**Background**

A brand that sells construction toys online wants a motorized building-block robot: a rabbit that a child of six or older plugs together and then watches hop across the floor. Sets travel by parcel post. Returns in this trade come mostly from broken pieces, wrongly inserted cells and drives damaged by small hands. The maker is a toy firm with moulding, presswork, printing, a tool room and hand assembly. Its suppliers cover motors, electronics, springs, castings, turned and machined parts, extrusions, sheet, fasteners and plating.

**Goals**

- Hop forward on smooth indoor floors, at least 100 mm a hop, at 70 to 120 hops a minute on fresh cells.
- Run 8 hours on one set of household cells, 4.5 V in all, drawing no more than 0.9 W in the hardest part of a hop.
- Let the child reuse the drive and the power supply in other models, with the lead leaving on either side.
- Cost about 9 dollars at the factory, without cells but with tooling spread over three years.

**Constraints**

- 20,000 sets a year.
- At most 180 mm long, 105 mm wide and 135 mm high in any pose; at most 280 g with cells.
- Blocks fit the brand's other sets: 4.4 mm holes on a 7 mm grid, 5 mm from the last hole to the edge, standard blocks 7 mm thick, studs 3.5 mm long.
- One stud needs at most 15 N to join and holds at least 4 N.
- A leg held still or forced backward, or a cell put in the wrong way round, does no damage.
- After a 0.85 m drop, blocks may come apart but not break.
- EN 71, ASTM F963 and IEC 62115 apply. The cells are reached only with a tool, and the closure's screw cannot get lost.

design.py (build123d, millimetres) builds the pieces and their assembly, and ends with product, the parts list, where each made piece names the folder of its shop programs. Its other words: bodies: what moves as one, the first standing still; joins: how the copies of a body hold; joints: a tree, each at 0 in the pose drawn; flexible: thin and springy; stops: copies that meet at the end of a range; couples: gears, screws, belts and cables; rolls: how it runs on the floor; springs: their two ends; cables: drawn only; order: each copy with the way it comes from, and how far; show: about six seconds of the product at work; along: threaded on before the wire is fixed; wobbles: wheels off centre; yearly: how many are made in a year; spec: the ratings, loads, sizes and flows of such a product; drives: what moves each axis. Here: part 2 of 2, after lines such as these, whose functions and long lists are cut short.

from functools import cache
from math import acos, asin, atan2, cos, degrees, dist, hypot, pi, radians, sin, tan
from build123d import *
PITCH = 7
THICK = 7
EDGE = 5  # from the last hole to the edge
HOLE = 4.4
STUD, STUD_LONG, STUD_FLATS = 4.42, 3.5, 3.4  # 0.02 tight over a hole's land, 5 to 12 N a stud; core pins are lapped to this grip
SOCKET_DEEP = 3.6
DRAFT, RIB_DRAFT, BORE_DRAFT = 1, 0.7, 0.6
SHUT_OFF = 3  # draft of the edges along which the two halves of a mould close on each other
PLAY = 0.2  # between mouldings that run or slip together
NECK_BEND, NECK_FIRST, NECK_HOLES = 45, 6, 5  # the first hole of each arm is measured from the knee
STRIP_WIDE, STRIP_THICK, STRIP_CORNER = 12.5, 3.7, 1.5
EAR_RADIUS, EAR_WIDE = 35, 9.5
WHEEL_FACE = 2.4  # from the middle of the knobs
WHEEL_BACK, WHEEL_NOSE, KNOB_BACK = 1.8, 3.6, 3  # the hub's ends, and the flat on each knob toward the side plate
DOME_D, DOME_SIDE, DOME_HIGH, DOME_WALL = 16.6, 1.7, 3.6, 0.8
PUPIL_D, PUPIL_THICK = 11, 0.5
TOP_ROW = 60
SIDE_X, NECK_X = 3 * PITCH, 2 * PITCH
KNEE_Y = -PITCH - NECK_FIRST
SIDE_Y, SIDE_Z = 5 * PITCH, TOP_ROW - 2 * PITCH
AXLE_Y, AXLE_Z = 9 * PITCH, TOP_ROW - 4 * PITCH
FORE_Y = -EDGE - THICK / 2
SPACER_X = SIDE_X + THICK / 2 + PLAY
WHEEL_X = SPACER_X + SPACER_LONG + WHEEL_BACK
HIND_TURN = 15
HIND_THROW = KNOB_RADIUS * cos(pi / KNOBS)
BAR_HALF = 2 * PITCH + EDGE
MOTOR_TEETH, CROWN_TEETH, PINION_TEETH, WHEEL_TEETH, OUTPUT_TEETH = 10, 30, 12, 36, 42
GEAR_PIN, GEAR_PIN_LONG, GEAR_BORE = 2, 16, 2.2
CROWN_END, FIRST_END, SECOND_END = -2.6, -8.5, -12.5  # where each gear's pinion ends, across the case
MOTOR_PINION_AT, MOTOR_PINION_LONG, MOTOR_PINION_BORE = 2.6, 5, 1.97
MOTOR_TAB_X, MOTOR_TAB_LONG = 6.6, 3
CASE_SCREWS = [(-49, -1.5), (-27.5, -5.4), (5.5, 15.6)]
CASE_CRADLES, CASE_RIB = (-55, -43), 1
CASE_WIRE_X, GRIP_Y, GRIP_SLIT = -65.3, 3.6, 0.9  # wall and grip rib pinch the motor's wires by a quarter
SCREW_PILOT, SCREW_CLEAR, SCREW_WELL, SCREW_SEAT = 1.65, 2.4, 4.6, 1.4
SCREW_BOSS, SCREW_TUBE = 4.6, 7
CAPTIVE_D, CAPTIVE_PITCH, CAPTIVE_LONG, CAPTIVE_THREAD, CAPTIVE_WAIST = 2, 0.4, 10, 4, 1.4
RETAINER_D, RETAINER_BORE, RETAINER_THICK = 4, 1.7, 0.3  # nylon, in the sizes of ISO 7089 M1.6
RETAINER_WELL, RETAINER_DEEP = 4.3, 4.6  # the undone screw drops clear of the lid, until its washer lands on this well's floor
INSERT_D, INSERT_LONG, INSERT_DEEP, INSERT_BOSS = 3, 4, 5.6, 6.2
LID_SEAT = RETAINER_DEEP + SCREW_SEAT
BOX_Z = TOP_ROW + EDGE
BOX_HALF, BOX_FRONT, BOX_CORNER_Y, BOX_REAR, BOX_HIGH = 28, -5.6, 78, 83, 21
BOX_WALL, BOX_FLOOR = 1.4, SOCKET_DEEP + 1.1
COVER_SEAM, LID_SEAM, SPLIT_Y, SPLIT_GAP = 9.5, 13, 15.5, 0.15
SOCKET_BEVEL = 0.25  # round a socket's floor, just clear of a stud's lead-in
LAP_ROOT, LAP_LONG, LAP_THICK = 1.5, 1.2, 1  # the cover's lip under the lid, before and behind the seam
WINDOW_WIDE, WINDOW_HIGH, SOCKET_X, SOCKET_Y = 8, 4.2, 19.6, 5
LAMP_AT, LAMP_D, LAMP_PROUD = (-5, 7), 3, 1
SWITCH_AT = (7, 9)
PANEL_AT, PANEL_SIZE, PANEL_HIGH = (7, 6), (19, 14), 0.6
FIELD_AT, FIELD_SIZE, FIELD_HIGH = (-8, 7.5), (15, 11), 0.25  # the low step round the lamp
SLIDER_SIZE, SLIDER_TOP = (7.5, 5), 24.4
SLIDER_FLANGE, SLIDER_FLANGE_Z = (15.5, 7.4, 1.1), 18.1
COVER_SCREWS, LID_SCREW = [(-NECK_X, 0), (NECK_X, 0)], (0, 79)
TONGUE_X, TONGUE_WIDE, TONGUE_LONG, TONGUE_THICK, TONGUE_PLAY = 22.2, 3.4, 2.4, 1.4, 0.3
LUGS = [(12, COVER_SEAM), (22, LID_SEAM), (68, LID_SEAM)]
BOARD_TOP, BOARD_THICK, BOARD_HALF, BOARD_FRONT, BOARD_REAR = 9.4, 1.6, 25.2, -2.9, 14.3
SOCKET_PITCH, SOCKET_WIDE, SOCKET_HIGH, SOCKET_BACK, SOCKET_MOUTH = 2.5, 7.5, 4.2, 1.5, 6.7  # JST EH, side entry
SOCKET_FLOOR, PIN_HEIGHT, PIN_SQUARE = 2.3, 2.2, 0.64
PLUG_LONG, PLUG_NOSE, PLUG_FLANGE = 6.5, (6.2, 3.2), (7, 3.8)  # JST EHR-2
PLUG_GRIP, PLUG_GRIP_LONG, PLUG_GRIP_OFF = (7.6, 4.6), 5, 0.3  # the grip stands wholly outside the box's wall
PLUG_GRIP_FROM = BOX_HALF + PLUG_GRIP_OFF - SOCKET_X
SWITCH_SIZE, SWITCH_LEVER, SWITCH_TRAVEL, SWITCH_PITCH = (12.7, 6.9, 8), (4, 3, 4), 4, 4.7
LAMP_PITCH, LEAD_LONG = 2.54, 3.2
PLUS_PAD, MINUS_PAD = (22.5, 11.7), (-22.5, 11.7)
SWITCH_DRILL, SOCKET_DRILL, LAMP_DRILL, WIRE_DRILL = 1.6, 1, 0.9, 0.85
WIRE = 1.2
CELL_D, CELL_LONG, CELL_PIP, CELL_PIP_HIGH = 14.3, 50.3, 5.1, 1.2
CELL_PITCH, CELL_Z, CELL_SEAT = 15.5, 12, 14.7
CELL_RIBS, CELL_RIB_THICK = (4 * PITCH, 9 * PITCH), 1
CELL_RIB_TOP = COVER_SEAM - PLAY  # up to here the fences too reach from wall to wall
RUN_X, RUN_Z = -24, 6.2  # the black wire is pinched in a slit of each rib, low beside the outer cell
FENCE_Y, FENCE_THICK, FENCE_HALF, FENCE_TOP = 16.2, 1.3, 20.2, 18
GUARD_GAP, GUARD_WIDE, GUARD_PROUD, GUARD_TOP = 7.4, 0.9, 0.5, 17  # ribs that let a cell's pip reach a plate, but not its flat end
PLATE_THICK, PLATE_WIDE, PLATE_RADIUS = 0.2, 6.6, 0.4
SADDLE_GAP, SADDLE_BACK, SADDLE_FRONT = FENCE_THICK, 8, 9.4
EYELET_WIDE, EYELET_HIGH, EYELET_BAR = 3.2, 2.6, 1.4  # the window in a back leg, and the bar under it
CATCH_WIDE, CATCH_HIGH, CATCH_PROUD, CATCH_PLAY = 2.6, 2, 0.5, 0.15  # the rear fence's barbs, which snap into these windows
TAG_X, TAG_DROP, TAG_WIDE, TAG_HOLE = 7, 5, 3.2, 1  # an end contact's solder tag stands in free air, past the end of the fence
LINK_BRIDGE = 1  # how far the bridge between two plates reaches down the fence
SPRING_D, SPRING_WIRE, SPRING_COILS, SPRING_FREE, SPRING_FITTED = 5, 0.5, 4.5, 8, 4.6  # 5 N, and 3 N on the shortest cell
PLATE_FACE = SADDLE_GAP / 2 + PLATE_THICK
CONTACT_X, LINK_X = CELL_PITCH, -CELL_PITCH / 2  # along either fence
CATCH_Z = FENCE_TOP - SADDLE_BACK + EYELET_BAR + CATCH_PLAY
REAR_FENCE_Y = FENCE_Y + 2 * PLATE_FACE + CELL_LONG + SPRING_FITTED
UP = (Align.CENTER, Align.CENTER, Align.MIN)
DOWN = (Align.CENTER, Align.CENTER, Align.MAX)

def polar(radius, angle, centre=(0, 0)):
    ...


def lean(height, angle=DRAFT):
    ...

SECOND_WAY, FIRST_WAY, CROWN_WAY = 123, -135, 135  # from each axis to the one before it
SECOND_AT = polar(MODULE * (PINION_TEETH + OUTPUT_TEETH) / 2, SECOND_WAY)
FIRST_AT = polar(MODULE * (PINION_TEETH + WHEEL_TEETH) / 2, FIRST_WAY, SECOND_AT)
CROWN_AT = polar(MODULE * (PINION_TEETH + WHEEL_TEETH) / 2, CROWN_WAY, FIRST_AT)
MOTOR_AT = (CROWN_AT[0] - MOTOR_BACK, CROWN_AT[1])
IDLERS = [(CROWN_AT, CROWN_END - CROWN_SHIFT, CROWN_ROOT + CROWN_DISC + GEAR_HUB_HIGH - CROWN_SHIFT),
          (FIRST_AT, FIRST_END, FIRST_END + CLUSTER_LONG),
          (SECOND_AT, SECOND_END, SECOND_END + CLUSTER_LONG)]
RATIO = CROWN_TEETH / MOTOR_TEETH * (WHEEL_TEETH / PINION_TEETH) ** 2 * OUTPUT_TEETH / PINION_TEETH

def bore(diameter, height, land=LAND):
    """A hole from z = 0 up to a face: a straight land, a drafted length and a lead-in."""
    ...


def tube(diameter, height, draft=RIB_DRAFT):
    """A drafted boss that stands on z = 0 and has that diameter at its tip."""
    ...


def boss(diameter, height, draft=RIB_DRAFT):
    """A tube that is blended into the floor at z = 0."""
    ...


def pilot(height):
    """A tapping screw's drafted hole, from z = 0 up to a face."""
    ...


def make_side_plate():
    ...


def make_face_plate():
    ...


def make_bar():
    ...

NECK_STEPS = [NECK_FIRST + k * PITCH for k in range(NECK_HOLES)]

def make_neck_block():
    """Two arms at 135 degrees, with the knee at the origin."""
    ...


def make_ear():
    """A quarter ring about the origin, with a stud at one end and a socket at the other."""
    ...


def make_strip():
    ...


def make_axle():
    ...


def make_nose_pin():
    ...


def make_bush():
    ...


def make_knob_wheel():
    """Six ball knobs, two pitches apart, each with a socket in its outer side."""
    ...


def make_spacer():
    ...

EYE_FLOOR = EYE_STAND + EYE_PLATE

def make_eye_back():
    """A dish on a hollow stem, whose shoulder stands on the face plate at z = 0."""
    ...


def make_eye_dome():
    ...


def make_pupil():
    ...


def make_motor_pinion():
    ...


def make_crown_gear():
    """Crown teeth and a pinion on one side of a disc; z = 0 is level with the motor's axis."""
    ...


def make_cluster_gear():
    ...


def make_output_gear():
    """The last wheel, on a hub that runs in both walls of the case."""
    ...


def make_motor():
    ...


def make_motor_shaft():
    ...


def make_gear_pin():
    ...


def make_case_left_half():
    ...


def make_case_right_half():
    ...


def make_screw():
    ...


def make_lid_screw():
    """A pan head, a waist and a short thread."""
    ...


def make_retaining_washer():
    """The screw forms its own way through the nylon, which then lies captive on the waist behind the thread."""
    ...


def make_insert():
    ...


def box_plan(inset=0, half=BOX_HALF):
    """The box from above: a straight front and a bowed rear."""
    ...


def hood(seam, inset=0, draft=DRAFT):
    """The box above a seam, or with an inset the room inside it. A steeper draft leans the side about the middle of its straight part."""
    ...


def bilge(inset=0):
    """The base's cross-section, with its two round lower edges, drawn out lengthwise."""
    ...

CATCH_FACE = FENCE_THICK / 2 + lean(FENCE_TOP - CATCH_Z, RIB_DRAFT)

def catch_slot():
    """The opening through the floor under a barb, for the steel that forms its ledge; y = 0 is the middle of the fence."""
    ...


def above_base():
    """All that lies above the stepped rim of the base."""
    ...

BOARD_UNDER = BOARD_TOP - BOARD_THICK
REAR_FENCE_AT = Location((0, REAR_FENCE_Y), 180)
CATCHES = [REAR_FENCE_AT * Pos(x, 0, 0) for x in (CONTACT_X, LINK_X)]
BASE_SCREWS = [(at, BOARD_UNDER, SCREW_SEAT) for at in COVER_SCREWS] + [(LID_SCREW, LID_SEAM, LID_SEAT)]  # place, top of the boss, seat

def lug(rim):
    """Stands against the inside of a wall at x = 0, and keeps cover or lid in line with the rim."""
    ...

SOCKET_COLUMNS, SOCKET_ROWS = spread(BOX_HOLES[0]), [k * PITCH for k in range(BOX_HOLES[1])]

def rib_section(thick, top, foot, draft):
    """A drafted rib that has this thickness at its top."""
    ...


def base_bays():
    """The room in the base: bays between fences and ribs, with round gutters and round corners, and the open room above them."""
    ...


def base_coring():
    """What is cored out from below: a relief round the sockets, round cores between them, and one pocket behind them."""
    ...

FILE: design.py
def make_box_base():
    """A tray for cells and board, with block sockets underneath."""
    sockets = [(x, y) for x in SOCKET_COLUMNS for y in SOCKET_ROWS]
    with BuildPart() as hull:
        extrude(Pos(0, 0, LID_SEAM) * box_plan(half=BOX_HALF + 0.1), LID_SEAM, dir=(0, 0, -1), taper=DRAFT)
        add(bilge(), mode=Mode.INTERSECT)
        add(above_base(), mode=Mode.SUBTRACT)
    with BuildPart() as socket:
        add(bore(HOLE, SOCKET_DEEP))
        chamfer(socket.faces().sort_by(Axis.Z)[0].edges(), SOCKET_BEVEL)
    with BuildSketch(Plane.XZ) as cradles:
        with Locations(*[(k * CELL_PITCH, CELL_Z + (CELL_SEAT - CELL_D) / 2) for k in (-1, 0, 1)]):
            Circle(CELL_SEAT / 2)
        with Locations((RUN_X, RUN_Z - WIRE * 2 / 3)):  # the wire's slit
            half, deep = GRIP_SLIT / 2, CELL_RIB_TOP - RUN_Z + WIRE * 2 / 3
            side = [(half, 0), (half + lean(deep), deep - 0.5), (half + 0.3, deep)]
            Polygon(*side, *[(-x, z) for x, z in side[::-1]], align=None)
    with BuildPart() as fence:  # its upper part: the contacts ride on its top, between its guard ribs
        tip, high = FENCE_THICK / 2, FENCE_TOP - CELL_RIB_TOP
        with BuildSketch(Plane.YZ) as section:
            add(rib_section(FENCE_THICK, FENCE_TOP, CELL_RIB_TOP, RIB_DRAFT))
            fillet(section.vertices().group_by(Axis.Y)[-1], PLATE_RADIUS)
        extrude(amount=BOX_HALF, both=True)
        with BuildSketch(Plane.XZ):
            with Locations((0, CELL_RIB_TOP)):
                Trapezoid(2 * (FENCE_HALF + lean(high)), high, 90 - DRAFT, align=(Align.CENTER, Align.MIN))
        extrude(amount=FENCE_THICK, both=True, mode=Mode.INTERSECT)
        with BuildPart(mode=Mode.PRIVATE) as guard:
            face = PLATE_FACE + GUARD_PROUD
            with BuildSketch(Plane.YZ):
                Polygon((0, BOX_FLOOR), (face + lean(GUARD_TOP - 1 - BOX_FLOOR, BORE_DRAFT), BOX_FLOOR), (face, GUARD_TOP - 1), (tip, GUARD_TOP), (0, GUARD_TOP), align=None)
            extrude(amount=GUARD_WIDE, both=True)
            with BuildSketch(Plane.XZ):
                with Locations((0, BOX_FLOOR)):
                    high = GUARD_TOP - BOX_FLOOR
                    Trapezoid(GUARD_WIDE + 2 * lean(high, BORE_DRAFT), high, 90 - BORE_DRAFT, align=(Align.CENTER, Align.MIN))
            extrude(amount=2 * face, both=True, mode=Mode.INTERSECT)
        with Locations(*[(k * CELL_PITCH + side * (GUARD_GAP + GUARD_WIDE) / 2, 0) for k in (-1, 0, 1) for side in (1, -1)]):
            add(guard.part)
    with BuildPart() as barb:
        with BuildSketch(Plane.YZ):
            Polygon((0, CATCH_Z), (0, CATCH_Z + CATCH_HIGH), (-FENCE_THICK / 2, CATCH_Z + CATCH_HIGH),
                    (-CATCH_FACE - CATCH_PROUD, CATCH_Z + 0.4), (-CATCH_FACE - CATCH_PROUD, CATCH_Z), align=None)
        extrude(amount=CATCH_WIDE / 2, both=True)
    inside = BOX_HALF - BOX_WALL
    lugs = [((side * inside, y), 90 - 90 * side, rim) for side in (1, -1) for y, rim in LUGS]
    lugs += [((side * PITCH, BOX_FRONT + BOX_WALL), -90, COVER_SEAM) for side in (1, -1)]
    with BuildPart() as fittings:
        with Locations((0, FENCE_Y), REAR_FENCE_AT):
            add(fence.part)
        with Locations(*CATCHES):
            add(barb.part)
        for at, angle, rim in lugs:
            with Locations(Location(at, angle)):
                add(lug(rim))
        add(bilge(BOX_WALL / 2), mode=Mode.INTERSECT)
    with BuildPart() as part:
        add(hull.part)
        add(base_bays(), mode=Mode.SUBTRACT)
        for y in CELL_RIBS:
            extrude(Pos(0, y) * cradles.sketch, 2 * CELL_RIB_THICK, both=True, mode=Mode.SUBTRACT)
        add(fittings.part)
        with Locations(*[(*at, BOX_FLOOR) for at in COVER_SCREWS]):
            add(boss(SCREW_TUBE, BOARD_UNDER - BOX_FLOOR, DRAFT))
        with Locations((*LID_SCREW, BOX_FLOOR)):  # joined to the rear wall
            add(tube(SCREW_TUBE, LID_SEAM - BOX_FLOOR, DRAFT))
        add(base_coring(), mode=Mode.SUBTRACT)
        with Locations(*[Location((*at, SOCKET_DEEP), (180, 0, 0)) for at in sockets if at not in COVER_SCREWS]):
            add(socket.part, mode=Mode.SUBTRACT)
        with Locations(*[(x, -PITCH) for x in SOCKET_COLUMNS]):  # room for the studs of the row in front
            add(tube(STUD + 0.2, SOCKET_DEEP, DRAFT), mode=Mode.SUBTRACT)
        for at, top, seat in BASE_SCREWS:
            with Locations(at):
                add(tube(SCREW_WELL, top - seat), mode=Mode.SUBTRACT)
                Cylinder(SCREW_CLEAR / 2, top, align=UP, mode=Mode.SUBTRACT)
        with Locations(Location((*LID_SCREW, LID_SEAM), (180, 0, 0))):
            add(tube(RETAINER_WELL, RETAINER_DEEP), mode=Mode.SUBTRACT)
        with Locations(*CATCHES):
            add(catch_slot(), mode=Mode.SUBTRACT)
    return part.part


def windows():
    """The two openings for the motor's plug."""
    with BuildPart() as part:
        with BuildSketch(Plane.YZ):
            with Locations((SOCKET_Y, COVER_SEAM)):
                Trapezoid(WINDOW_WIDE, WINDOW_HIGH, 90 - SHUT_OFF, align=(Align.CENTER, Align.MIN))
        extrude(amount=BOX_HALF + 0.5, both=True)
    return part.part


def across_cover(y, facing=1):
    """A drafted face across the cover that looks rearward, or with -1 forward."""
    return Plane((0, y, COVER_SEAM), z_dir=(0, 1, facing * lean(1, RIB_DRAFT)))


def lip_end():
    """The rear face of the cover's lip, which is longest at its foot."""
    top = BOX_HIGH - BOX_WALL - PLAY
    return Plane((0, SPLIT_Y + LAP_LONG, top), z_dir=(0, 1, lean(1, SHUT_OFF)))


def cover_room():
    """The room under the cover: narrower under the lip, which is notched for the lid's tongues."""
    with BuildPart() as notches:
        with Locations(*[(side * TONGUE_X, SPLIT_Y, COVER_SEAM) for side in (1, -1)]):
            Box(TONGUE_WIDE + 2 * TONGUE_PLAY, 4 * LAP_ROOT, BOX_HIGH, align=UP)
        add(hood(COVER_SEAM, BOX_WALL), mode=Mode.INTERSECT)
    with BuildPart() as part:
        add(hood(COVER_SEAM, BOX_WALL))
        split(bisect_by=across_cover(SPLIT_Y - LAP_ROOT, -1), keep=Keep.BOTTOM)
        add(hood(COVER_SEAM, BOX_WALL + PLAY + LAP_THICK))
        add(notches.part)
    return part.part


def make_box_cover():
    """Its lip backs the seam to the lid on top and down both sides, and holds the front contacts down."""
    ceiling = BOX_HIGH - BOX_WALL
    with BuildPart() as part:
        add(hood(COVER_SEAM))
        split(bisect_by=across_cover(SPLIT_Y - SPLIT_GAP), keep=Keep.BOTTOM)
        add(hood(COVER_SEAM, BOX_WALL + PLAY))
        split(bisect_by=lip_end(), keep=Keep.BOTTOM)
        add(cover_room(), mode=Mode.SUBTRACT)
        add(windows(), mode=Mode.SUBTRACT)
        with BuildSketch(Plane.XY.offset(BOX_HIGH)):
            with Locations(FIELD_AT):
                RectangleRounded(*FIELD_SIZE, 1.5)
        extrude(amount=FIELD_HIGH, taper=25)
        with BuildSketch(Plane.XY.offset(BOX_HIGH)):
            with Locations(PANEL_AT):
                RectangleRounded(*PANEL_SIZE, 3.5)
        extrude(amount=PANEL_HIGH, taper=25)
        with BuildSketch(Plane.XY.offset(ceiling)):
            with Locations(SWITCH_AT):
                RectangleRounded(SLIDER_SIZE[0] + SWITCH_TRAVEL + 1, SLIDER_SIZE[1] + 1, 1)
            with Locations(LAMP_AT):
                Circle((LAMP_D + PLAY) / 2)
        extrude(amount=BOX_WALL + PANEL_HIGH, mode=Mode.SUBTRACT)
        with Locations(*[Location((*at, ceiling), (180, 0, 0)) for at in COVER_SCREWS]):  # they clamp the board
            add(tube(SCREW_BOSS, ceiling - BOARD_TOP))
            add(pilot(ceiling - BOARD_TOP), mode=Mode.SUBTRACT)
    return part.part


def make_box_lid():
    ceiling = BOX_HIGH - BOX_WALL
    with BuildPart() as post:
        with Locations(Location((*LID_SCREW, ceiling), (180, 0, 0))):
            add(tube(INSERT_BOSS, ceiling - LID_SEAM))
        add(hood(LID_SEAM, BOX_WALL / 2), mode=Mode.INTERSECT)
    with BuildPart() as part:
        add(hood(LID_SEAM))
        add(hood(LID_SEAM, BOX_WALL, SHUT_OFF), mode=Mode.SUBTRACT)
        split(bisect_by=Plane((0, SPLIT_Y + SPLIT_GAP, LID_SEAM), z_dir=(0, 1, -lean(1, RIB_DRAFT))), keep=Keep.TOP)
        with BuildSketch(Plane.YZ):  # tongues that slide under the cover
            top, low, tip = ceiling - TONGUE_PLAY, ceiling - TONGUE_PLAY - TONGUE_THICK, SPLIT_Y - TONGUE_LONG
            root = [(SPLIT_Y + SPLIT_GAP + lean(z - LID_SEAM, RIB_DRAFT), z) for z in (ceiling, top)]  # flush with the lid's front edge
            Polygon((tip, low), (SPLIT_Y + 3, low), (SPLIT_Y + 4.5, ceiling), *root, (tip + 0.6, top), (tip, top - 0.3), align=None)
        tongue = extrude(amount=TONGUE_WIDE / 2, both=True, mode=Mode.PRIVATE)
        with GridLocations(2 * TONGUE_X, 0, 2, 1):
            add(tongue)
        add(post.part)
        with Locations(Location((*LID_SCREW, LID_SEAM + INSERT_DEEP), (180, 0, 0))):
            add(bore(INSERT_D, INSERT_DEEP, land=INSERT_DEEP), mode=Mode.SUBTRACT)
    return part.part


def make_switch_knob():
    """A cap for the switch's lever, with a flange that closes the slot."""
    high = SLIDER_TOP - SLIDER_FLANGE_Z
    with BuildPart() as part:
        with BuildSketch():
            RectangleRounded(*SLIDER_FLANGE[:2], 1)
        extrude(amount=SLIDER_FLANGE[2], taper=DRAFT)
        with BuildSketch():
            RectangleRounded(*SLIDER_SIZE, 1)
        extrude(amount=high, taper=DRAFT)
        with BuildSketch(Plane.XZ):
            half = SLIDER_SIZE[0] / 2
            Polygon((half - 1.3, high), (half, high - 1.6), (half, high), align=None)
            mirror(about=Plane.YZ)
        extrude(amount=SLIDER_SIZE[1], both=True, mode=Mode.SUBTRACT)
        Box(SWITCH_LEVER[0] - 0.06, SWITCH_LEVER[1] - 0.06, BOARD_TOP + SWITCH_SIZE[2] + SWITCH_LEVER[2] - SLIDER_FLANGE_Z, align=UP, mode=Mode.SUBTRACT)
    return part.part


def saddle_line():
    """Corners of a contact's middle line: up the back of the fence, over it, and down to the cell."""
    half = (SADDLE_GAP + PLATE_THICK) / 2
    return [(-half, -SADDLE_BACK), (-half, PLATE_THICK / 2), (half, PLATE_THICK / 2), (half, -SADDLE_FRONT)]


BACK_LEG = Plane.XZ.offset(SADDLE_GAP / 2)


def contact(width):
    with BuildPart() as part:
        with BuildSketch(Plane.YZ):
            with BuildLine():
                FilletPolyline(*saddle_line(), radius=PLATE_RADIUS + PLATE_THICK / 2)
            trace(line_width=PLATE_THICK)
        extrude(amount=width / 2, both=True)
        with BuildSketch(BACK_LEG):
            with Locations((0, EYELET_BAR - SADDLE_BACK)):
                Rectangle(EYELET_WIDE, EYELET_HIGH, align=(Align.CENTER, Align.MIN))
        extrude(amount=PLATE_THICK, mode=Mode.SUBTRACT)
    return part.part


def make_end_contact():
    with BuildPart() as part:
        add(contact(PLATE_WIDE))
        with BuildSketch(BACK_LEG):  # solder tag
            with Locations((PLATE_WIDE / 2, -TAG_DROP)):
                Rectangle(TAG_X + TAG_WIDE / 2 - PLATE_WIDE / 2, TAG_WIDE, align=(Align.MIN, Align.CENTER))
            with Locations((TAG_X, -TAG_DROP)):
                Circle(TAG_HOLE / 2, mode=Mode.SUBTRACT)
        extrude(amount=PLATE_THICK)
    return part.part


def make_link_contact():
    with BuildPart() as part:
        add(contact(CELL_PITCH + PLATE_WIDE))
        with Locations((0, 0, -LINK_BRIDGE)):
            Box(CELL_PITCH - PLATE_WIDE, SADDLE_GAP, SADDLE_FRONT, align=(Align.CENTER, Align.MIN, Align.MAX), mode=Mode.SUBTRACT)
    return part.part


def make_cell_spring():
    with BuildPart() as part:
        with BuildSketch():
            Circle(SPRING_D / 2)
            Circle(SPRING_D / 2 - SPRING_WIRE, mode=Mode.SUBTRACT)
        extrude(amount=SPRING_FITTED)
    return part.part


def make_cell():
    with BuildPart() as part:
        Cylinder(CELL_D / 2, CELL_LONG - CELL_PIP_HIGH, align=UP)
        chamfer(part.edges().filter_by(GeomType.CIRCLE), 0.4)
        Cylinder(CELL_PIP / 2, CELL_LONG, align=UP)
    return part.part


def board_holes():
    holes = [(at, SCREW_CLEAR) for at in COVER_SCREWS] + [(at, WIRE_DRILL) for at in (PLUS_PAD, MINUS_PAD)]
    holes += [((SWITCH_AT[0] + k * SWITCH_PITCH, SWITCH_AT[1]), SWITCH_DRILL) for k in (-1, 0, 1)]
    holes += [((side * SOCKET_X, SOCKET_Y + k * SOCKET_PITCH / 2), SOCKET_DRILL) for side in (1, -1) for k in (1, -1)]
    return holes + [((LAMP_AT[0] + k * LAMP_PITCH / 2, LAMP_AT[1]), LAMP_DRILL) for k in (1, -1)]


BOARD_CORNER = 2


def make_board():
    with BuildPart() as part:
        with BuildSketch():
            with Locations((0, (BOARD_FRONT + BOARD_REAR) / 2)):
                RectangleRounded(2 * BOARD_HALF, BOARD_REAR - BOARD_FRONT, BOARD_CORNER)
            for at, diameter in board_holes():
                with Locations(at):
                    Circle(diameter / 2, mode=Mode.SUBTRACT)
        extrude(amount=BOARD_THICK)
    return part.part


def make_switch():
    long, wide, high = SWITCH_SIZE
    with BuildPart() as part:
        Box(long - 0.4, wide - 0.4, high, align=UP)
        with Locations((0, 0, high)):  # steel frame, with the lever's slot
            Box(long, wide, high - 0.8, align=DOWN)
            Box(SWITCH_LEVER[0] + SWITCH_TRAVEL + 0.2, SWITCH_LEVER[1] + 0.2, 1, align=DOWN, mode=Mode.SUBTRACT)
        with GridLocations(SWITCH_PITCH, 0, 3, 1):
            Box(1.2, 0.4, LEAD_LONG, align=DOWN)
    return part.part


def make_switch_lever():
    with BuildPart() as part:
        with Locations((-SWITCH_TRAVEL / 2, 0, SWITCH_SIZE[2] - 0.95)):
            Box(*SWITCH_LEVER[:2], SWITCH_LEVER[2] + 0.95, align=UP)
    return part.part


def make_lamp():
    """A 3 mm lamp on long legs, with z = 0 on the board."""
    top = BOX_HIGH + LAMP_PROUD - BOARD_TOP
    with BuildPart() as part:
        with Locations((0, 0, top)):
            Cylinder(LAMP_D / 2, 5.2, align=DOWN)
        fillet(part.edges().sort_by(Axis.Z)[-1], LAMP_D / 2 - 0.05)
        with Locations((0, 0, top - 5.2)):
            Cylinder(LAMP_D / 2 + 0.4, 1, align=UP)
            with GridLocations(LAMP_PITCH, 0, 2, 1):
                Box(0.5, 0.5, top - 5.2 + LEAD_LONG, align=DOWN)
    return part.part


def plug_section(grow=0):
    """The plug seen from its wires, with the key that lets it in one way only."""
    with BuildSketch(Plane.YZ.offset(SOCKET_FLOOR)) as section:
        with Locations((0, PIN_HEIGHT)):
            Rectangle(*[size + 2 * grow for size in PLUG_NOSE])
        with Locations((0, PIN_HEIGHT - PLUG_NOSE[1] / 2)):
            Rectangle(1.2 - 2 * grow, 1 - 2 * grow, mode=Mode.SUBTRACT)
    return section.sketch


def make_socket():
    """Its mouth faces +x; the legs stand on the y axis."""
    with BuildPart() as part:
        with Locations((-SOCKET_BACK, 0, 0)):
            Box(SOCKET_BACK + SOCKET_MOUTH, SOCKET_WIDE, SOCKET_HIGH, align=(Align.MIN, Align.CENTER, Align.MIN))
        extrude(plug_section(0.05), SOCKET_MOUTH, mode=Mode.SUBTRACT)
        with GridLocations(0, SOCKET_PITCH, 1, 2):
            Box(PIN_SQUARE, PIN_SQUARE, LEAD_LONG, align=DOWN)
            with Locations((0, 0, PIN_HEIGHT)):
                Box(SOCKET_MOUTH - 0.7, PIN_SQUARE, PIN_SQUARE, align=(Align.MIN, Align.CENTER, Align.CENTER))
    return part.part


def make_plug():
    with BuildPart() as part:
        extrude(plug_section(), PLUG_LONG)
        with BuildSketch(Plane.YZ.offset(SOCKET_MOUTH)):
            with Locations((0, PIN_HEIGHT)):
                Rectangle(*PLUG_FLANGE)
        extrude(amount=SOCKET_FLOOR + PLUG_LONG - SOCKET_MOUTH)
        with BuildSketch(Plane.YZ.offset(PLUG_GRIP_FROM)):
            with Locations((0, PIN_HEIGHT)):
                RectangleRounded(*PLUG_GRIP, 1)
        extrude(amount=PLUG_GRIP_LONG)
        with Locations((PLUG_GRIP_FROM + PLUG_GRIP_LONG / 2, 0, PIN_HEIGHT)):  # finger grooves
            with GridLocations(PLUG_GRIP_LONG / 4, PLUG_GRIP[0], 3, 2):
                Cylinder(0.4, PLUG_GRIP[1], mode=Mode.SUBTRACT)
        with GridLocations(0, SOCKET_PITCH, 1, 2):
            with Locations((0, 0, PIN_HEIGHT)):
                Box(SOCKET_MOUTH, PIN_SQUARE - 0.04, PIN_SQUARE - 0.04, align=(Align.MIN, Align.CENTER, Align.CENTER), mode=Mode.SUBTRACT)
    return part.part


# ---------------------------------------------------------------- placing

def stance():
    """The body leans back until the fore paws and the hind legs' end studs are both on the floor."""
    paw = (FORE_Y + STRIP_WIDE / 2 - STRIP_CORNER, AXLE_Z - PITCH - BAR_HALF + STRIP_CORNER)
    heel = polar(HIND_THROW - STUD_FLATS / 2, 180 - HIND_TURN, polar(BAR_HALF + STUD_LONG, -90 - HIND_TURN, (AXLE_Y, AXLE_Z)))
    run, rise = heel[0] - paw[0], heel[1] - paw[1]
    tilt = atan2(rise, run) + asin(STRIP_CORNER / hypot(run, rise))
    return Pos(0, 0, heel[0] * sin(tilt) - heel[1] * cos(tilt)) * Rot(-degrees(tilt), 0, 0)


def in_mesh(angle, teeth, way, other_teeth):
    """The angle of a gear whose axis lies that way from one at the given angle."""
    return way + 180 - (180 - (way - angle) * teeth) / other_teeth


BODY = stance()
ACROSS = Plane.YZ.location
HEAD = BODY * Pos(0, KNEE_Y, TOP_ROW) * Rot(NECK_BEND, 0, 0)
FACE = HEAD * Pos(0, -NECK_STEPS[4], EDGE + THICK / 2)
BROW = HEAD * Pos(0, -NECK_FIRST, EDGE + THICK / 2)
CREST = BROW * Pos(0, 0, THICK / 2 + EDGE)
HIND = BODY * Pos(0, AXLE_Y, AXLE_Z) * Rot(-HIND_TURN, 0, 0)
CASE = BODY * Pos(0, AXLE_Y, AXLE_Z) * ACROSS
BOX = BODY * Pos(0, 0, BOX_Z)
SIDES = (1, -1)

SECOND_TURN = in_mesh(-HIND_TURN, OUTPUT_TEETH, SECOND_WAY, PINION_TEETH)
FIRST_TURN = in_mesh(SECOND_TURN, WHEEL_TEETH, FIRST_WAY, PINION_TEETH)
CROWN_TURN = in_mesh(FIRST_TURN, WHEEL_TEETH, CROWN_WAY, PINION_TEETH)
MOTOR_TURN = (180 - (180 - CROWN_TURN) * CROWN_TEETH) / MOTOR_TEETH
MOTOR = CASE * Plane((*MOTOR_AT, 0), x_dir=(0, 0, 1), z_dir=(1, 0, 0)).location


def upright(side):
    """A bar standing up, with its three studs outward."""
    return Plane((0, 0, 0), x_dir=(0, 0, -side), z_dir=(0, 1, 0)).location


def on_bar(holes):
    """A strip on a bar's three studs, shifted along it by so many holes."""
    return Pos(holes * PITCH, -EDGE - STRIP_THICK / 2, 0) * Rot(90, 0, 0)


def outward(side, x):
    return Pos(side * x, 0, 0) * ACROSS * Rot(90 - 90 * side, 0, 0)


# The far legs mirror the near ones, and a second bush holds the nose from behind
FORE_LEGS = {side: BODY * Pos(side * SIDE_X, FORE_Y, AXLE_Z) * upright(side) for side in SIDES}
HIND_LEGS = {side: HIND * Pos(side * (WHEEL_X + WHEEL_FACE + EDGE), -HIND_THROW, 0) * upright(side) for side in SIDES}
EYES = [FACE * Pos(side * NECK_X, 0, THICK / 2) for side in SIDES]
NOSE = FACE * Pos(0, -2 * PITCH, 0)
PUPIL_DROP = (DOME_D - PUPIL_D) / 2 - DOME_WALL - 0.02
SOCKETS = [BOX * Pos(side * SOCKET_X, SOCKET_Y, BOARD_TOP) * Rot(0, 0, 90 - 90 * side) for side in SIDES]
FRONT_FENCE = BOX * Pos(0, FENCE_Y, FENCE_TOP)
REAR_FENCE = BOX * REAR_FENCE_AT * Pos(0, 0, FENCE_TOP)
BAYS = [REAR_FENCE * Pos(-k * CELL_PITCH, 0, 0) if k else FRONT_FENCE for k in (1, 0, -1)]
BAYS = [bay * Pos(0, PLATE_FACE, CELL_Z - FENCE_TOP) * Rot(-90, 0, 0) for bay in BAYS]  # from each spring's foot toward plus
LID_LOCK = BOX * Pos(*LID_SCREW, LID_SEAM) * Rot(180, 0, 0)
SWITCH = BOX * Pos(*SWITCH_AT, BOARD_TOP) * Rot(0, 0, 180)
LEVER = BOX * Pos(SWITCH_AT[0] + SWITCH_TRAVEL / 2, SWITCH_AT[1], 0)

if __name__ == "__main__":
    side_plate, bar, strip, neck_block, ear = make_side_plate(), make_bar(), make_strip(), make_neck_block(), make_ear()
    bush, knob_wheel, eye_back, eye_dome, pupil = make_bush(), make_knob_wheel(), make_eye_back(), make_eye_dome(), make_pupil()
    cluster_gear, gear_pin, screw, cell, socket = make_cluster_gear(), make_gear_pin(), make_screw(), make_cell(), make_socket()
    end_contact, link_contact, cell_spring, spacer = make_end_contact(), make_link_contact(), make_cell_spring(), make_spacer()
    assembly = Compound(children=[
        CASE * make_case_right_half(),  # Case right half-1
        CASE * make_case_left_half(),  # Case left half-1
        *[CASE * Pos(*at, (low + high - GEAR_PIN_LONG) / 2) * gear_pin for at, low, high in IDLERS],  # Gear pin
        MOTOR * make_motor(),  # Motor-1
        MOTOR * make_motor_shaft(),  # Motor shaft-1
        MOTOR * Pos(0, 0, MOTOR_PINION_AT) * Rot(0, 0, MOTOR_TURN) * make_motor_pinion(),  # Motor pinion-1
        CASE * Pos(*CROWN_AT) * Rot(0, 0, CROWN_TURN) * make_crown_gear(),  # Crown gear-1
        CASE * Pos(*FIRST_AT, FIRST_END) * Rot(0, 0, FIRST_TURN) * cluster_gear,  # Cluster gear-1
        CASE * Pos(*SECOND_AT, SECOND_END) * Rot(0, 0, SECOND_TURN) * cluster_gear,  # Cluster gear-2
        HIND * ACROSS * make_output_gear(),  # Output gear-1
        *[CASE * Pos(*at, SCREW_SEAT) * screw for at in CASE_SCREWS],  # Screw
        *[BODY * Pos(side * SIDE_X, SIDE_Y, SIDE_Z) * ACROSS * side_plate for side in SIDES],  # Side plate
        HIND * ACROSS * make_axle(),  # Axle-1
        *[HIND * outward(side, SPACER_X) * spacer for side in SIDES],  # Spacer
        *[HIND * outward(side, WHEEL_X) * knob_wheel for side in SIDES],  # Knob wheel
        *[HIND * outward(side, WHEEL_X + WHEEL_NOSE) * bush for side in SIDES],  # Bush
        *[HIND_LEGS[side] * bar for side in SIDES],  # Bar
        *[HIND_LEGS[side] * on_bar(-side) * strip for side in SIDES],  # Strip
        *[FORE_LEGS[side] * bar for side in SIDES],  # Bar
        *[FORE_LEGS[side] * on_bar(side) * strip for side in SIDES],  # Strip
        *[BODY * Pos(side * NECK_X, KNEE_Y, TOP_ROW) * ACROSS * neck_block for side in SIDES],  # Neck block
        BROW * bar,  # Bar-5
        CREST * Rot(-90, 0, 0) * bar,  # Bar-6
        CREST * Rot(-90, 0, 0) * on_bar(0) * strip,  # Strip-5
        *[CREST * Pos(side * NECK_X, THICK / 2, EAR_RADIUS) * Rot(0, 90, 0) * ear for side in SIDES],  # Ear
        FACE * make_face_plate(),  # Face plate-1
        NOSE * Rot(0, 0, 30) * make_nose_pin(),  # Nose pin-1
        *[NOSE * Rot(0, 0, 30) * Rot(90 - 90 * side, 0, 0) * Pos(0, 0, THICK / 2) * bush for side in SIDES],  # Bush
        *[eye * eye_back for eye in EYES],  # Eye back
        *[eye * Pos(0, -PUPIL_DROP, EYE_FLOOR) * pupil for eye in EYES],  # Pupil
        *[eye * Pos(0, 0, EYE_FLOOR) * eye_dome for eye in EYES],  # Eye dome
        BOX * make_box_base(),  # Box base-1
        BOX * make_box_cover(),  # Box cover-1
        BOX * make_box_lid(),  # Box lid-1
        *[BOX * Pos(*at, BOARD_UNDER - SCREW_SEAT) * Rot(180, 0, 0) * screw for at in COVER_SCREWS],  # Screw
        LID_LOCK * make_insert(),  # Insert-1
        LID_LOCK * Pos(0, 0, LID_SEAT) * make_lid_screw(),  # Lid screw-1
        LID_LOCK * Pos(0, 0, RETAINER_DEEP - RETAINER_THICK) * make_retaining_washer(),  # Retaining washer-1
        BOX * Pos(0, 0, BOARD_UNDER) * make_board(),  # Board-1
        SWITCH * make_switch(),  # Switch-1
        SWITCH * make_switch_lever(),  # Switch lever-1
        LEVER * Pos(0, 0, SLIDER_FLANGE_Z) * make_switch_knob(),  # Switch knob-1
        BOX * Pos(*LAMP_AT, BOARD_TOP) * make_lamp(),  # Lamp-1
        *[place * socket for place in SOCKETS],  # Socket
        SOCKETS[1] * make_plug(),  # Plug-1
        *[fence * Pos(CONTACT_X, 0, 0) * end_contact for fence in (FRONT_FENCE, REAR_FENCE)],  # End contact
        *[fence * Pos(LINK_X, 0, 0) * link_contact for fence in (FRONT_FENCE, REAR_FENCE)],  # Link contact
        *[bay * cell_spring for bay in BAYS],  # Cell spring
        *[bay * Pos(0, 0, SPRING_FITTED) * cell for bay in BAYS],  # Cell
    ])


def point(frame, x=0, y=0, z=0):
    return list((frame * Pos(x, y, z)).position)


def way(frame, x, y, z):
    return list(((frame * Pos(x, y, z)).position - frame.position).normalized())


def lead(finish, frame, *stations):
    """A wire through places of a frame, each with its direction."""
    return {"d": WIRE, "finish": finish, "through": [["body", point(frame, *at), way(frame, *along)] for at, along in stations]}


def motor_lead(finish, side):
    """From the plug, in a loop down the far side and under the side plate, to one of the motor's terminals."""
    y, z = SOCKET_Y - side * SOCKET_PITCH / 2, BOX_Z + BOARD_TOP + PIN_HEIGHT
    inlet, gap = AXLE_Y + CASE_WIRE_X, side * (WIRE / 2 + 0.05)
    return lead(finish, BODY,
                ((-SOCKET_X - PLUG_GRIP_FROM - PLUG_GRIP_LONG, y, z), (-1, 0, 0)),
                ((-41, y, 71 + side), (-1, 0, -1)),
                ((-46.5 - gap, y, 62), (0, 0, -1)),
                ((-36, y + 1, 48), (1, 0, -1.2)),
                ((-29, y + 2, 30), (0, 0, -1)),
                ((-SIDE_X, PITCH - gap, 22), (1, 0, 0)),
                ((-8, -gap, 21), (1, -0.6, 0)),
                ((gap, inlet, 27.5), (0, 0, 1)),
                ((gap, inlet, AXLE_Z + GRIP_Y + CASE_RIB), (0, 0, 1)),
                ((side * MOTOR_TAB_X, inlet, AXLE_Z + MOTOR_AT[1]), (side, 0, 0.2)))


def made(folder, material, finish, **more):
    return {"folder": folder, "material": material, "finish": finish, **more}

def put(*copies, frame=BODY, side=None, travel=10):
    step = {"put": list(copies)}
    return {**step, "from": way(frame, *side), "travel": travel} if side else step


WHITE, BLACK, YELLOW = "#f1eee8 plastic", "#202020 plastic", "#f5b000 plastic"
MOTOR_NAME = "small brushed DC motor 130, 6 V, 12500 rpm"
SWITCH_NAME = "slide switch SPDT, 12.7 x 6.9, 4 mm travel, lever 4"
X_AXIS, Y_AXIS = way(BODY, 1, 0, 0), way(BODY, 0, 1, 0)
VOLTS, EFFICIENCY = 4.5, 0.7
# The 6 V motor gives 0.0007 N m at its best and 0.0046 N m an ampere, and on 4.5 V three quarters of its 12500 rpm.
STALL_AMPS = VOLTS / (7.6 + 1.4 + 0.6)  # ohms of winding, fuse and cells
RATED, STALL = round(0.0007 * RATIO * EFFICIENCY, 3), round(0.0046 * STALL_AMPS * RATIO * EFFICIENCY, 2)
FORCED = round(STALL / EFFICIENCY ** 2, 2)  # a leg turned back against the running motor
AXLE_RPM = round(12500 * VOLTS / 6 / RATIO)
TOP, UNDER, NEAR, FAR, FRONT, REAR = (0, 0, 1), (0, 0, -1), (1, 0, 0), (-1, 0, 0), (0, -1, 0), (0, 1, 0)
TAG_Z = FENCE_TOP - TAG_DROP
MINUS_CONTACTS = ["Link contact-2", "Link contact-1", "End contact-2"]

product = {
    "name": "Hopping block rabbit",
    "yearly": 20000,
    "pieces": {
        "Side plate": made("side_plate", "ABS", "#a3a39f plastic"),
        "Face plate": made("face_plate", "ABS", "#f5372d plastic"),
        "Bar": made("bar", "ABS", "#0f8cd2 plastic"),
        "Neck block": made("neck_block", "ABS", YELLOW),
        "Strip": made("strip", "ABS", WHITE),
        "Ear": made("ear", "ABS", WHITE),
        "Knob wheel": made("knob_wheel", "ABS", "#e8643a plastic"),
        "Bush": made("bush", "TPE", "#d8264a plastic"),
        "Axle": made("axle", "steel", "zinc steel"),
        "Nose pin": made("nose_pin", "acetal (POM)", BLACK),
        "Eye back": made("eye_back", "ABS", WHITE),
        "Eye dome": made("eye_dome", "SAN", "clear"),
        "Pupil": made("pupil", "PVC", BLACK),
        "Case right half": made("case_right_half", "ABS", BLACK),
        "Case left half": made("case_left_half", "ABS", BLACK),
        "Motor pinion": made("motor_pinion", "acetal (POM)", WHITE),
        "Crown gear": made("crown_gear", "PA6", WHITE),
        "Cluster gear": made("cluster_gear", "acetal (POM)", WHITE),
        "Output gear": made("output_gear", "PA6", WHITE),
        "Box base": made("box_base", "ABS", WHITE),
        "Box cover": made("box_cover", "ABS", WHITE),
        "Box lid": made("box_lid", "ABS", WHITE),
        "Switch knob": made("switch_knob", "ABS", "#e0d020 plastic"),
        "End contact": made("end_contact", "phosphor bronze", "nickel", flexible=True),
        "Link contact": made("link_contact", "phosphor bronze", "nickel", flexible=True),
        "Cell spring": made("cell_spring", "spring steel", "nickel"),
        "Board": made("board", "FR4", "green plastic"),
        "Motor": {"bought": MOTOR_NAME, "material": "steel", "finish": "zinc steel", "grams": 16.6},
        "Motor shaft": {"bought": MOTOR_NAME, "material": "steel", "finish": "steel", "grams": 0.27},
        "Gear pin": {"bought": "ISO2338 2x16"},
        "Screw": {"bought": "TAPPING 2.2x9.5"},
        "Lid screw": {"bought": "captive pan head screw M2x10, thread 4, waist 1.4", "material": "steel", "finish": "zinc steel", "grams": 0.3,
                      "threads": [{"male": True, "d": CAPTIVE_D, "pitch": CAPTIVE_PITCH, "from": [0, 0, CAPTIVE_THREAD - CAPTIVE_LONG], "to": [0, 0, -CAPTIVE_LONG]}]},
        "Retaining washer": {"bought": "plastic washer M1.6, 1.7 x 4 x 0.3, nylon", "material": "PA6", "finish": WHITE, "grams": 0.004, "flexible": True},
        "Insert": {"bought": "INSERT M2x4"},
        "Spacer": {"bought": "round spacer M4 x 2, bore 4.4, outside 8, nylon", "material": "PA6", "finish": BLACK, "grams": 0.08},
        "Cell": {"bought": "CELL AA", "grams": 23},
        "Switch": {"bought": SWITCH_NAME, "material": "zinc steel", "finish": "zinc steel", "grams": 1.54},
        "Switch lever": {"bought": SWITCH_NAME, "material": "pom", "finish": "black plastic", "grams": 0.3},
        "Lamp": {"bought": "red LED 3 mm, 2 V 5 mA, long legs", "material": "epoxy", "finish": "#b01818 plastic", "grams": 0.15},
        "Socket": {"bought": "JST EH side-entry header S2B-EH, 2 pins, 3 A", "material": "PA6", "finish": "#6a5040 plastic", "grams": 0.25},
        "Plug": {"bought": "JST EH plug EHR-2, 3 A, with a grip moulded over its twin lead", "material": "PA6", "finish": WHITE, "grams": 0.4},
    },
    "bodies": {
        "body": ["Case right half-1"],
        "hind legs": ["Output gear-1", "Axle-1", "Spacer-1", "Spacer-2", "Knob wheel-1", "Knob wheel-2", "Bush-1", "Bush-2", "Bar-1", "Bar-2", "Strip-1", "Strip-2"],
        "second cluster": ["Cluster gear-2"],
        "first cluster": ["Cluster gear-1"],
        "crown": ["Crown gear-1"],
        "rotor": ["Motor shaft-1", "Motor pinion-1"],
        "slider": ["Switch lever-1", "Switch knob-1"],
    },
    "joins": [
        *[[f"Gear pin-{k}", "Case right half-1", "press"] for k in (1, 2, 3)],  # and shut in between two blind holes
        ["Motor pinion-1", "Motor shaft-1", "press"],
        # The battery box's sockets keep the side plates together, so that the gear case is also shut in between them.
        ["Side plate-1", "Case left half-1", "press"],
        ["Side plate-2", "Case right half-1", "press"],
        # The axle's hexagon keys the output gear and the wheels; the two bushes keep them all in place.
        *[[*pair, "press"] for k in (1, 2) for pair in (
            (f"Bush-{k}", "Axle-1"), (f"Bar-{k}", f"Knob wheel-{k}"), (f"Bar-{k + 2}", f"Side plate-{k}"),
            (f"Side plate-{k}", "Box base-1"), (f"Neck block-{k}", "Box base-1"), (f"Neck block-{k}", "Bar-5"), (f"Neck block-{k}", "Face plate-1"),
            (f"Ear-{k}", "Bar-6"), (f"Eye back-{k}", "Face plate-1"), (f"Bush-{k + 2}", "Nose pin-1"))],
        *[[f"Strip-{k}", f"Bar-{k}", "press"] for k in (1, 2, 3, 4)],
        ["Bar-6", "Bar-5", "press"],
        ["Strip-5", "Bar-6", "press"],
        *[[f"Eye dome-{k}", f"Eye back-{k}", "glue"] for k in (1, 2)],
        # The pupils slide loose between back and dome, and rest only where they have fallen to
        *[[f"Pupil-{k}", f"Eye {kind}-{k}", "rests"] for kind in ("back", "dome") for k in (1, 2)],
        # All contacts pinch their fence; the front ones lie under the cover's lip, and the rear ones snap over barbs.
        *[[f"{kind} contact-{k}", "Box base-1", how] for kind in ("End", "Link") for k, how in ((1, "clamp"), (2, "snap"))],
        ["Insert-1", "Box lid-1", "press"],  # set in hot
        ["Retaining washer-1", "Box base-1", "rests"],  # on the floor of its well, captive on the screw's waist
        *[[f"Cell spring-{k}", contact, "solder"] for k, contact in enumerate(MINUS_CONTACTS, 1)],
        *[[copy, "Board-1", "solder"] for copy in ("Switch-1", "Lamp-1", "Socket-1", "Socket-2")],
        ["Switch knob-1", "Switch lever-1", "press"],
        ["Plug-1", "Socket-2", "press"],  # its sprung contacts and a detent hold it, and it is drawn by its grip
    ],
    "joints": [
        {"name": "hop", "type": "hinge", "on": "body", "moves": "hind legs", "at": point(CASE), "axis": X_AXIS},
        {"name": "second cluster", "type": "hinge", "on": "body", "moves": "second cluster", "at": point(CASE, *SECOND_AT, SECOND_END), "axis": X_AXIS},
        {"name": "first cluster", "type": "hinge", "on": "body", "moves": "first cluster", "at": point(CASE, *FIRST_AT, FIRST_END), "axis": X_AXIS},
        {"name": "crown", "type": "hinge", "on": "body", "moves": "crown", "at": point(CASE, *CROWN_AT), "axis": X_AXIS},
        {"name": "rotor", "type": "hinge", "on": "body", "moves": "rotor", "at": point(MOTOR), "axis": Y_AXIS},
        {"name": "switch", "type": "slide", "on": "body", "moves": "slider", "at": point(LEVER, 0, 0, SLIDER_FLANGE_Z), "axis": X_AXIS, "range": [-SWITCH_TRAVEL, 0]},
    ],
    "stops": [{"joint": "switch", "at": end, "between": ["Switch lever-1", "Switch-1"]} for end in (-SWITCH_TRAVEL, 0)],
    "couples": [
        {"follows": "second cluster", "drive": "hop", "ratio": -OUTPUT_TEETH / PINION_TEETH, "between": ["Cluster gear-2", "Output gear-1"]},
        {"follows": "first cluster", "drive": "second cluster", "ratio": -WHEEL_TEETH / PINION_TEETH, "between": ["Cluster gear-1", "Cluster gear-2"]},
        {"follows": "crown", "drive": "first cluster", "ratio": -WHEEL_TEETH / PINION_TEETH, "between": ["Crown gear-1", "Cluster gear-1"]},
        {"follows": "rotor", "drive": "crown", "ratio": CROWN_TEETH / MOTOR_TEETH, "between": ["Motor pinion-1", "Crown gear-1"]},
    ],
    "springs": [{"copy": f"Cell spring-{k}", "from": ["body", point(bay)], "to": ["body", point(bay, z=SPRING_FITTED)]} for k, bay in enumerate(BAYS, 1)],
    "drives": [{"joint": "hop", "by": ["Motor-1", "Motor shaft-1"], "rated": RATED, "peak": STALL, "speed": 6 * AXLE_RPM, "brake": False}],
    "rolls": {"along": [0, -1, 0], "wheels": [["hop", f"Knob wheel-{k}", f"Bar-{k}", f"Strip-{k}"] for k in (1, 2)], "driven_by": "hop", "wobbles": True},
    # One rail: 4.5 V from three AA cells; hopping takes 0.14 A on average and 0.2 A in the lift, a stall 0.47 A (0.41 on used cells).
    # The red wire takes it from the front end contact's tag to the board, through the resettable fuse (holds 0.2 A, trips at 0.4 A) and
    # the switch to the lamp and both sockets; the black wire returns through the slits of the cells' ribs to the rear end contact's tag.
    # The motor hangs on the far socket by its twin lead; the near socket is a spare, wired alike, with plus on pin 1.
    # A 1 A diode across the sockets takes the winding's current when the switch opens.
    "cables": [
        motor_lead("red plastic", 1),
        motor_lead("black plastic", -1),
        lead("red plastic", BOX, ((CONTACT_X + TAG_X, FENCE_Y - PLATE_FACE, TAG_Z), FRONT), ((*PLUS_PAD, BOARD_TOP), UNDER)),
        lead("black plastic", BOX, ((-CONTACT_X - TAG_X, REAR_FENCE_Y + SADDLE_GAP / 2, TAG_Z), FRONT), *[((RUN_X, y, RUN_Z), FRONT) for y in CELL_RIBS[::-1]],
             ((RUN_X, FENCE_Y, TAG_Z), FRONT), ((*MINUS_PAD, BOARD_TOP), UNDER)),
    ],
    "order": [
        put("Case right half-1"),
        put("Gear pin-1", "Gear pin-2", "Gear pin-3", side=NEAR, travel=20),
        put("Output gear-1", side=NEAR, travel=30),
        put("Cluster gear-2", side=NEAR, travel=35),
        put("Cluster gear-1", side=NEAR, travel=35),
        {"group": "motor", "steps": [put("Motor-1", "Motor shaft-1"), put("Motor pinion-1", side=REAR)]},
        put("@motor", side=NEAR, travel=30),
        put("Crown gear-1", side=NEAR, travel=30),
        put("Case left half-1", side=NEAR, travel=25),
        put("Screw-1", "Screw-2", "Screw-3", side=NEAR, travel=35),
        put("Side plate-1", side=NEAR),
        put("Side plate-2", side=FAR),
        put("Axle-1", side=NEAR, travel=80),
        *[step for k, side in ((1, NEAR), (2, FAR)) for step in (
            put(f"Spacer-{k}", side=side, travel=30), put(f"Knob wheel-{k}", side=side, travel=30), put(f"Bush-{k}", side=side, travel=25),
            put(f"Bar-{k}", side=side, travel=25), put(f"Strip-{k}", side=side), put(f"Bar-{k + 2}", side=FRONT), put(f"Strip-{k + 2}", side=side))],
        {"group": "battery box", "steps": [
            put("Box base-1"),
            put("End contact-1", side=TOP, travel=15),
            *[step for k, contact in enumerate(MINUS_CONTACTS, 1) for step in (
                {"group": f"minus {k}", "steps": [put(contact), put(f"Cell spring-{k}", frame=BAYS[k - 1], side=TOP)]},
                put(f"@minus {k}", side=TOP, travel=15))],
            {"group": "board", "steps": [
                put("Board-1"),
                put("Switch-1", "Switch lever-1", side=TOP),
                put("Lamp-1", "Socket-1", "Socket-2", side=TOP),
                put("Switch knob-1", side=TOP)]},
            put("@board", side=TOP, travel=20),
            put("Box cover-1", side=TOP, travel=20),
            put("Screw-4", "Screw-5", side=UNDER, travel=20),
            put("Cell-1", "Cell-2", "Cell-3", side=TOP, travel=20),
            put("Retaining washer-1", side=TOP, travel=15),
            {"group": "lid", "steps": [put("Box lid-1"), put("Insert-1", side=UNDER)]},
            {"put": ["@lid"], "path": [[3 * v for v in Y_AXIS], [12 * v for v in way(BODY, *TOP)]]},
            put("Lid screw-1", side=UNDER, travel=20),  # the lid's insert backs the washer while the thread winds through it
            put("Neck block-1", "Neck block-2", side=UNDER)]},
        put("@battery box", side=TOP, travel=45),
        put("Bar-5", frame=HEAD, side=TOP),
        put("Bar-6", frame=HEAD, side=TOP),
        {"put": ["Ear-1", "Ear-2"], "path": [[5 * v for v in way(HEAD, 0, 1, 0)], [20 * v for v in way(BODY, *TOP)]]},
        put("Strip-5", frame=HEAD, side=TOP, travel=6),
        {"group": "face", "steps": [
            put("Face plate-1"),
            {"group": "nose", "steps": [put("Nose pin-1"), put("Bush-3", frame=HEAD, side=TOP)]},
            put("@nose", frame=HEAD, side=TOP, travel=20),
            put("Bush-4", frame=HEAD, side=UNDER)]},
        {"put": ["@face"], "path": [[5 * v for v in way(HEAD, *TOP)], [20 * v for v in way(HEAD, 0, -1, 1)]]},
        *[step for k in (1, 2) for step in (
            {"group": f"eye {k}", "steps": [put(f"Eye back-{k}"), put(f"Pupil-{k}", frame=HEAD, side=TOP), put(f"Eye dome-{k}", frame=HEAD, side=TOP)]},
            put(f"@eye {k}", frame=HEAD, side=TOP))],
        put("Plug-1", side=FAR, travel=12),
    ],
    "show": [
        {"move": {"switch": -SWITCH_TRAVEL}, "seconds": 0.8},
        {"light": True, "seconds": 0.3},
        {"move": {"hop": 7 * 360}, "seconds": 4.7, "steady": True},
    ],
    "spec": {"grams": 242, "volts": VOLTS, "watts": 0.9, "run_hours": 8, "loads": [{"joint": "hop", "newton_metres": FORCED}]},
}
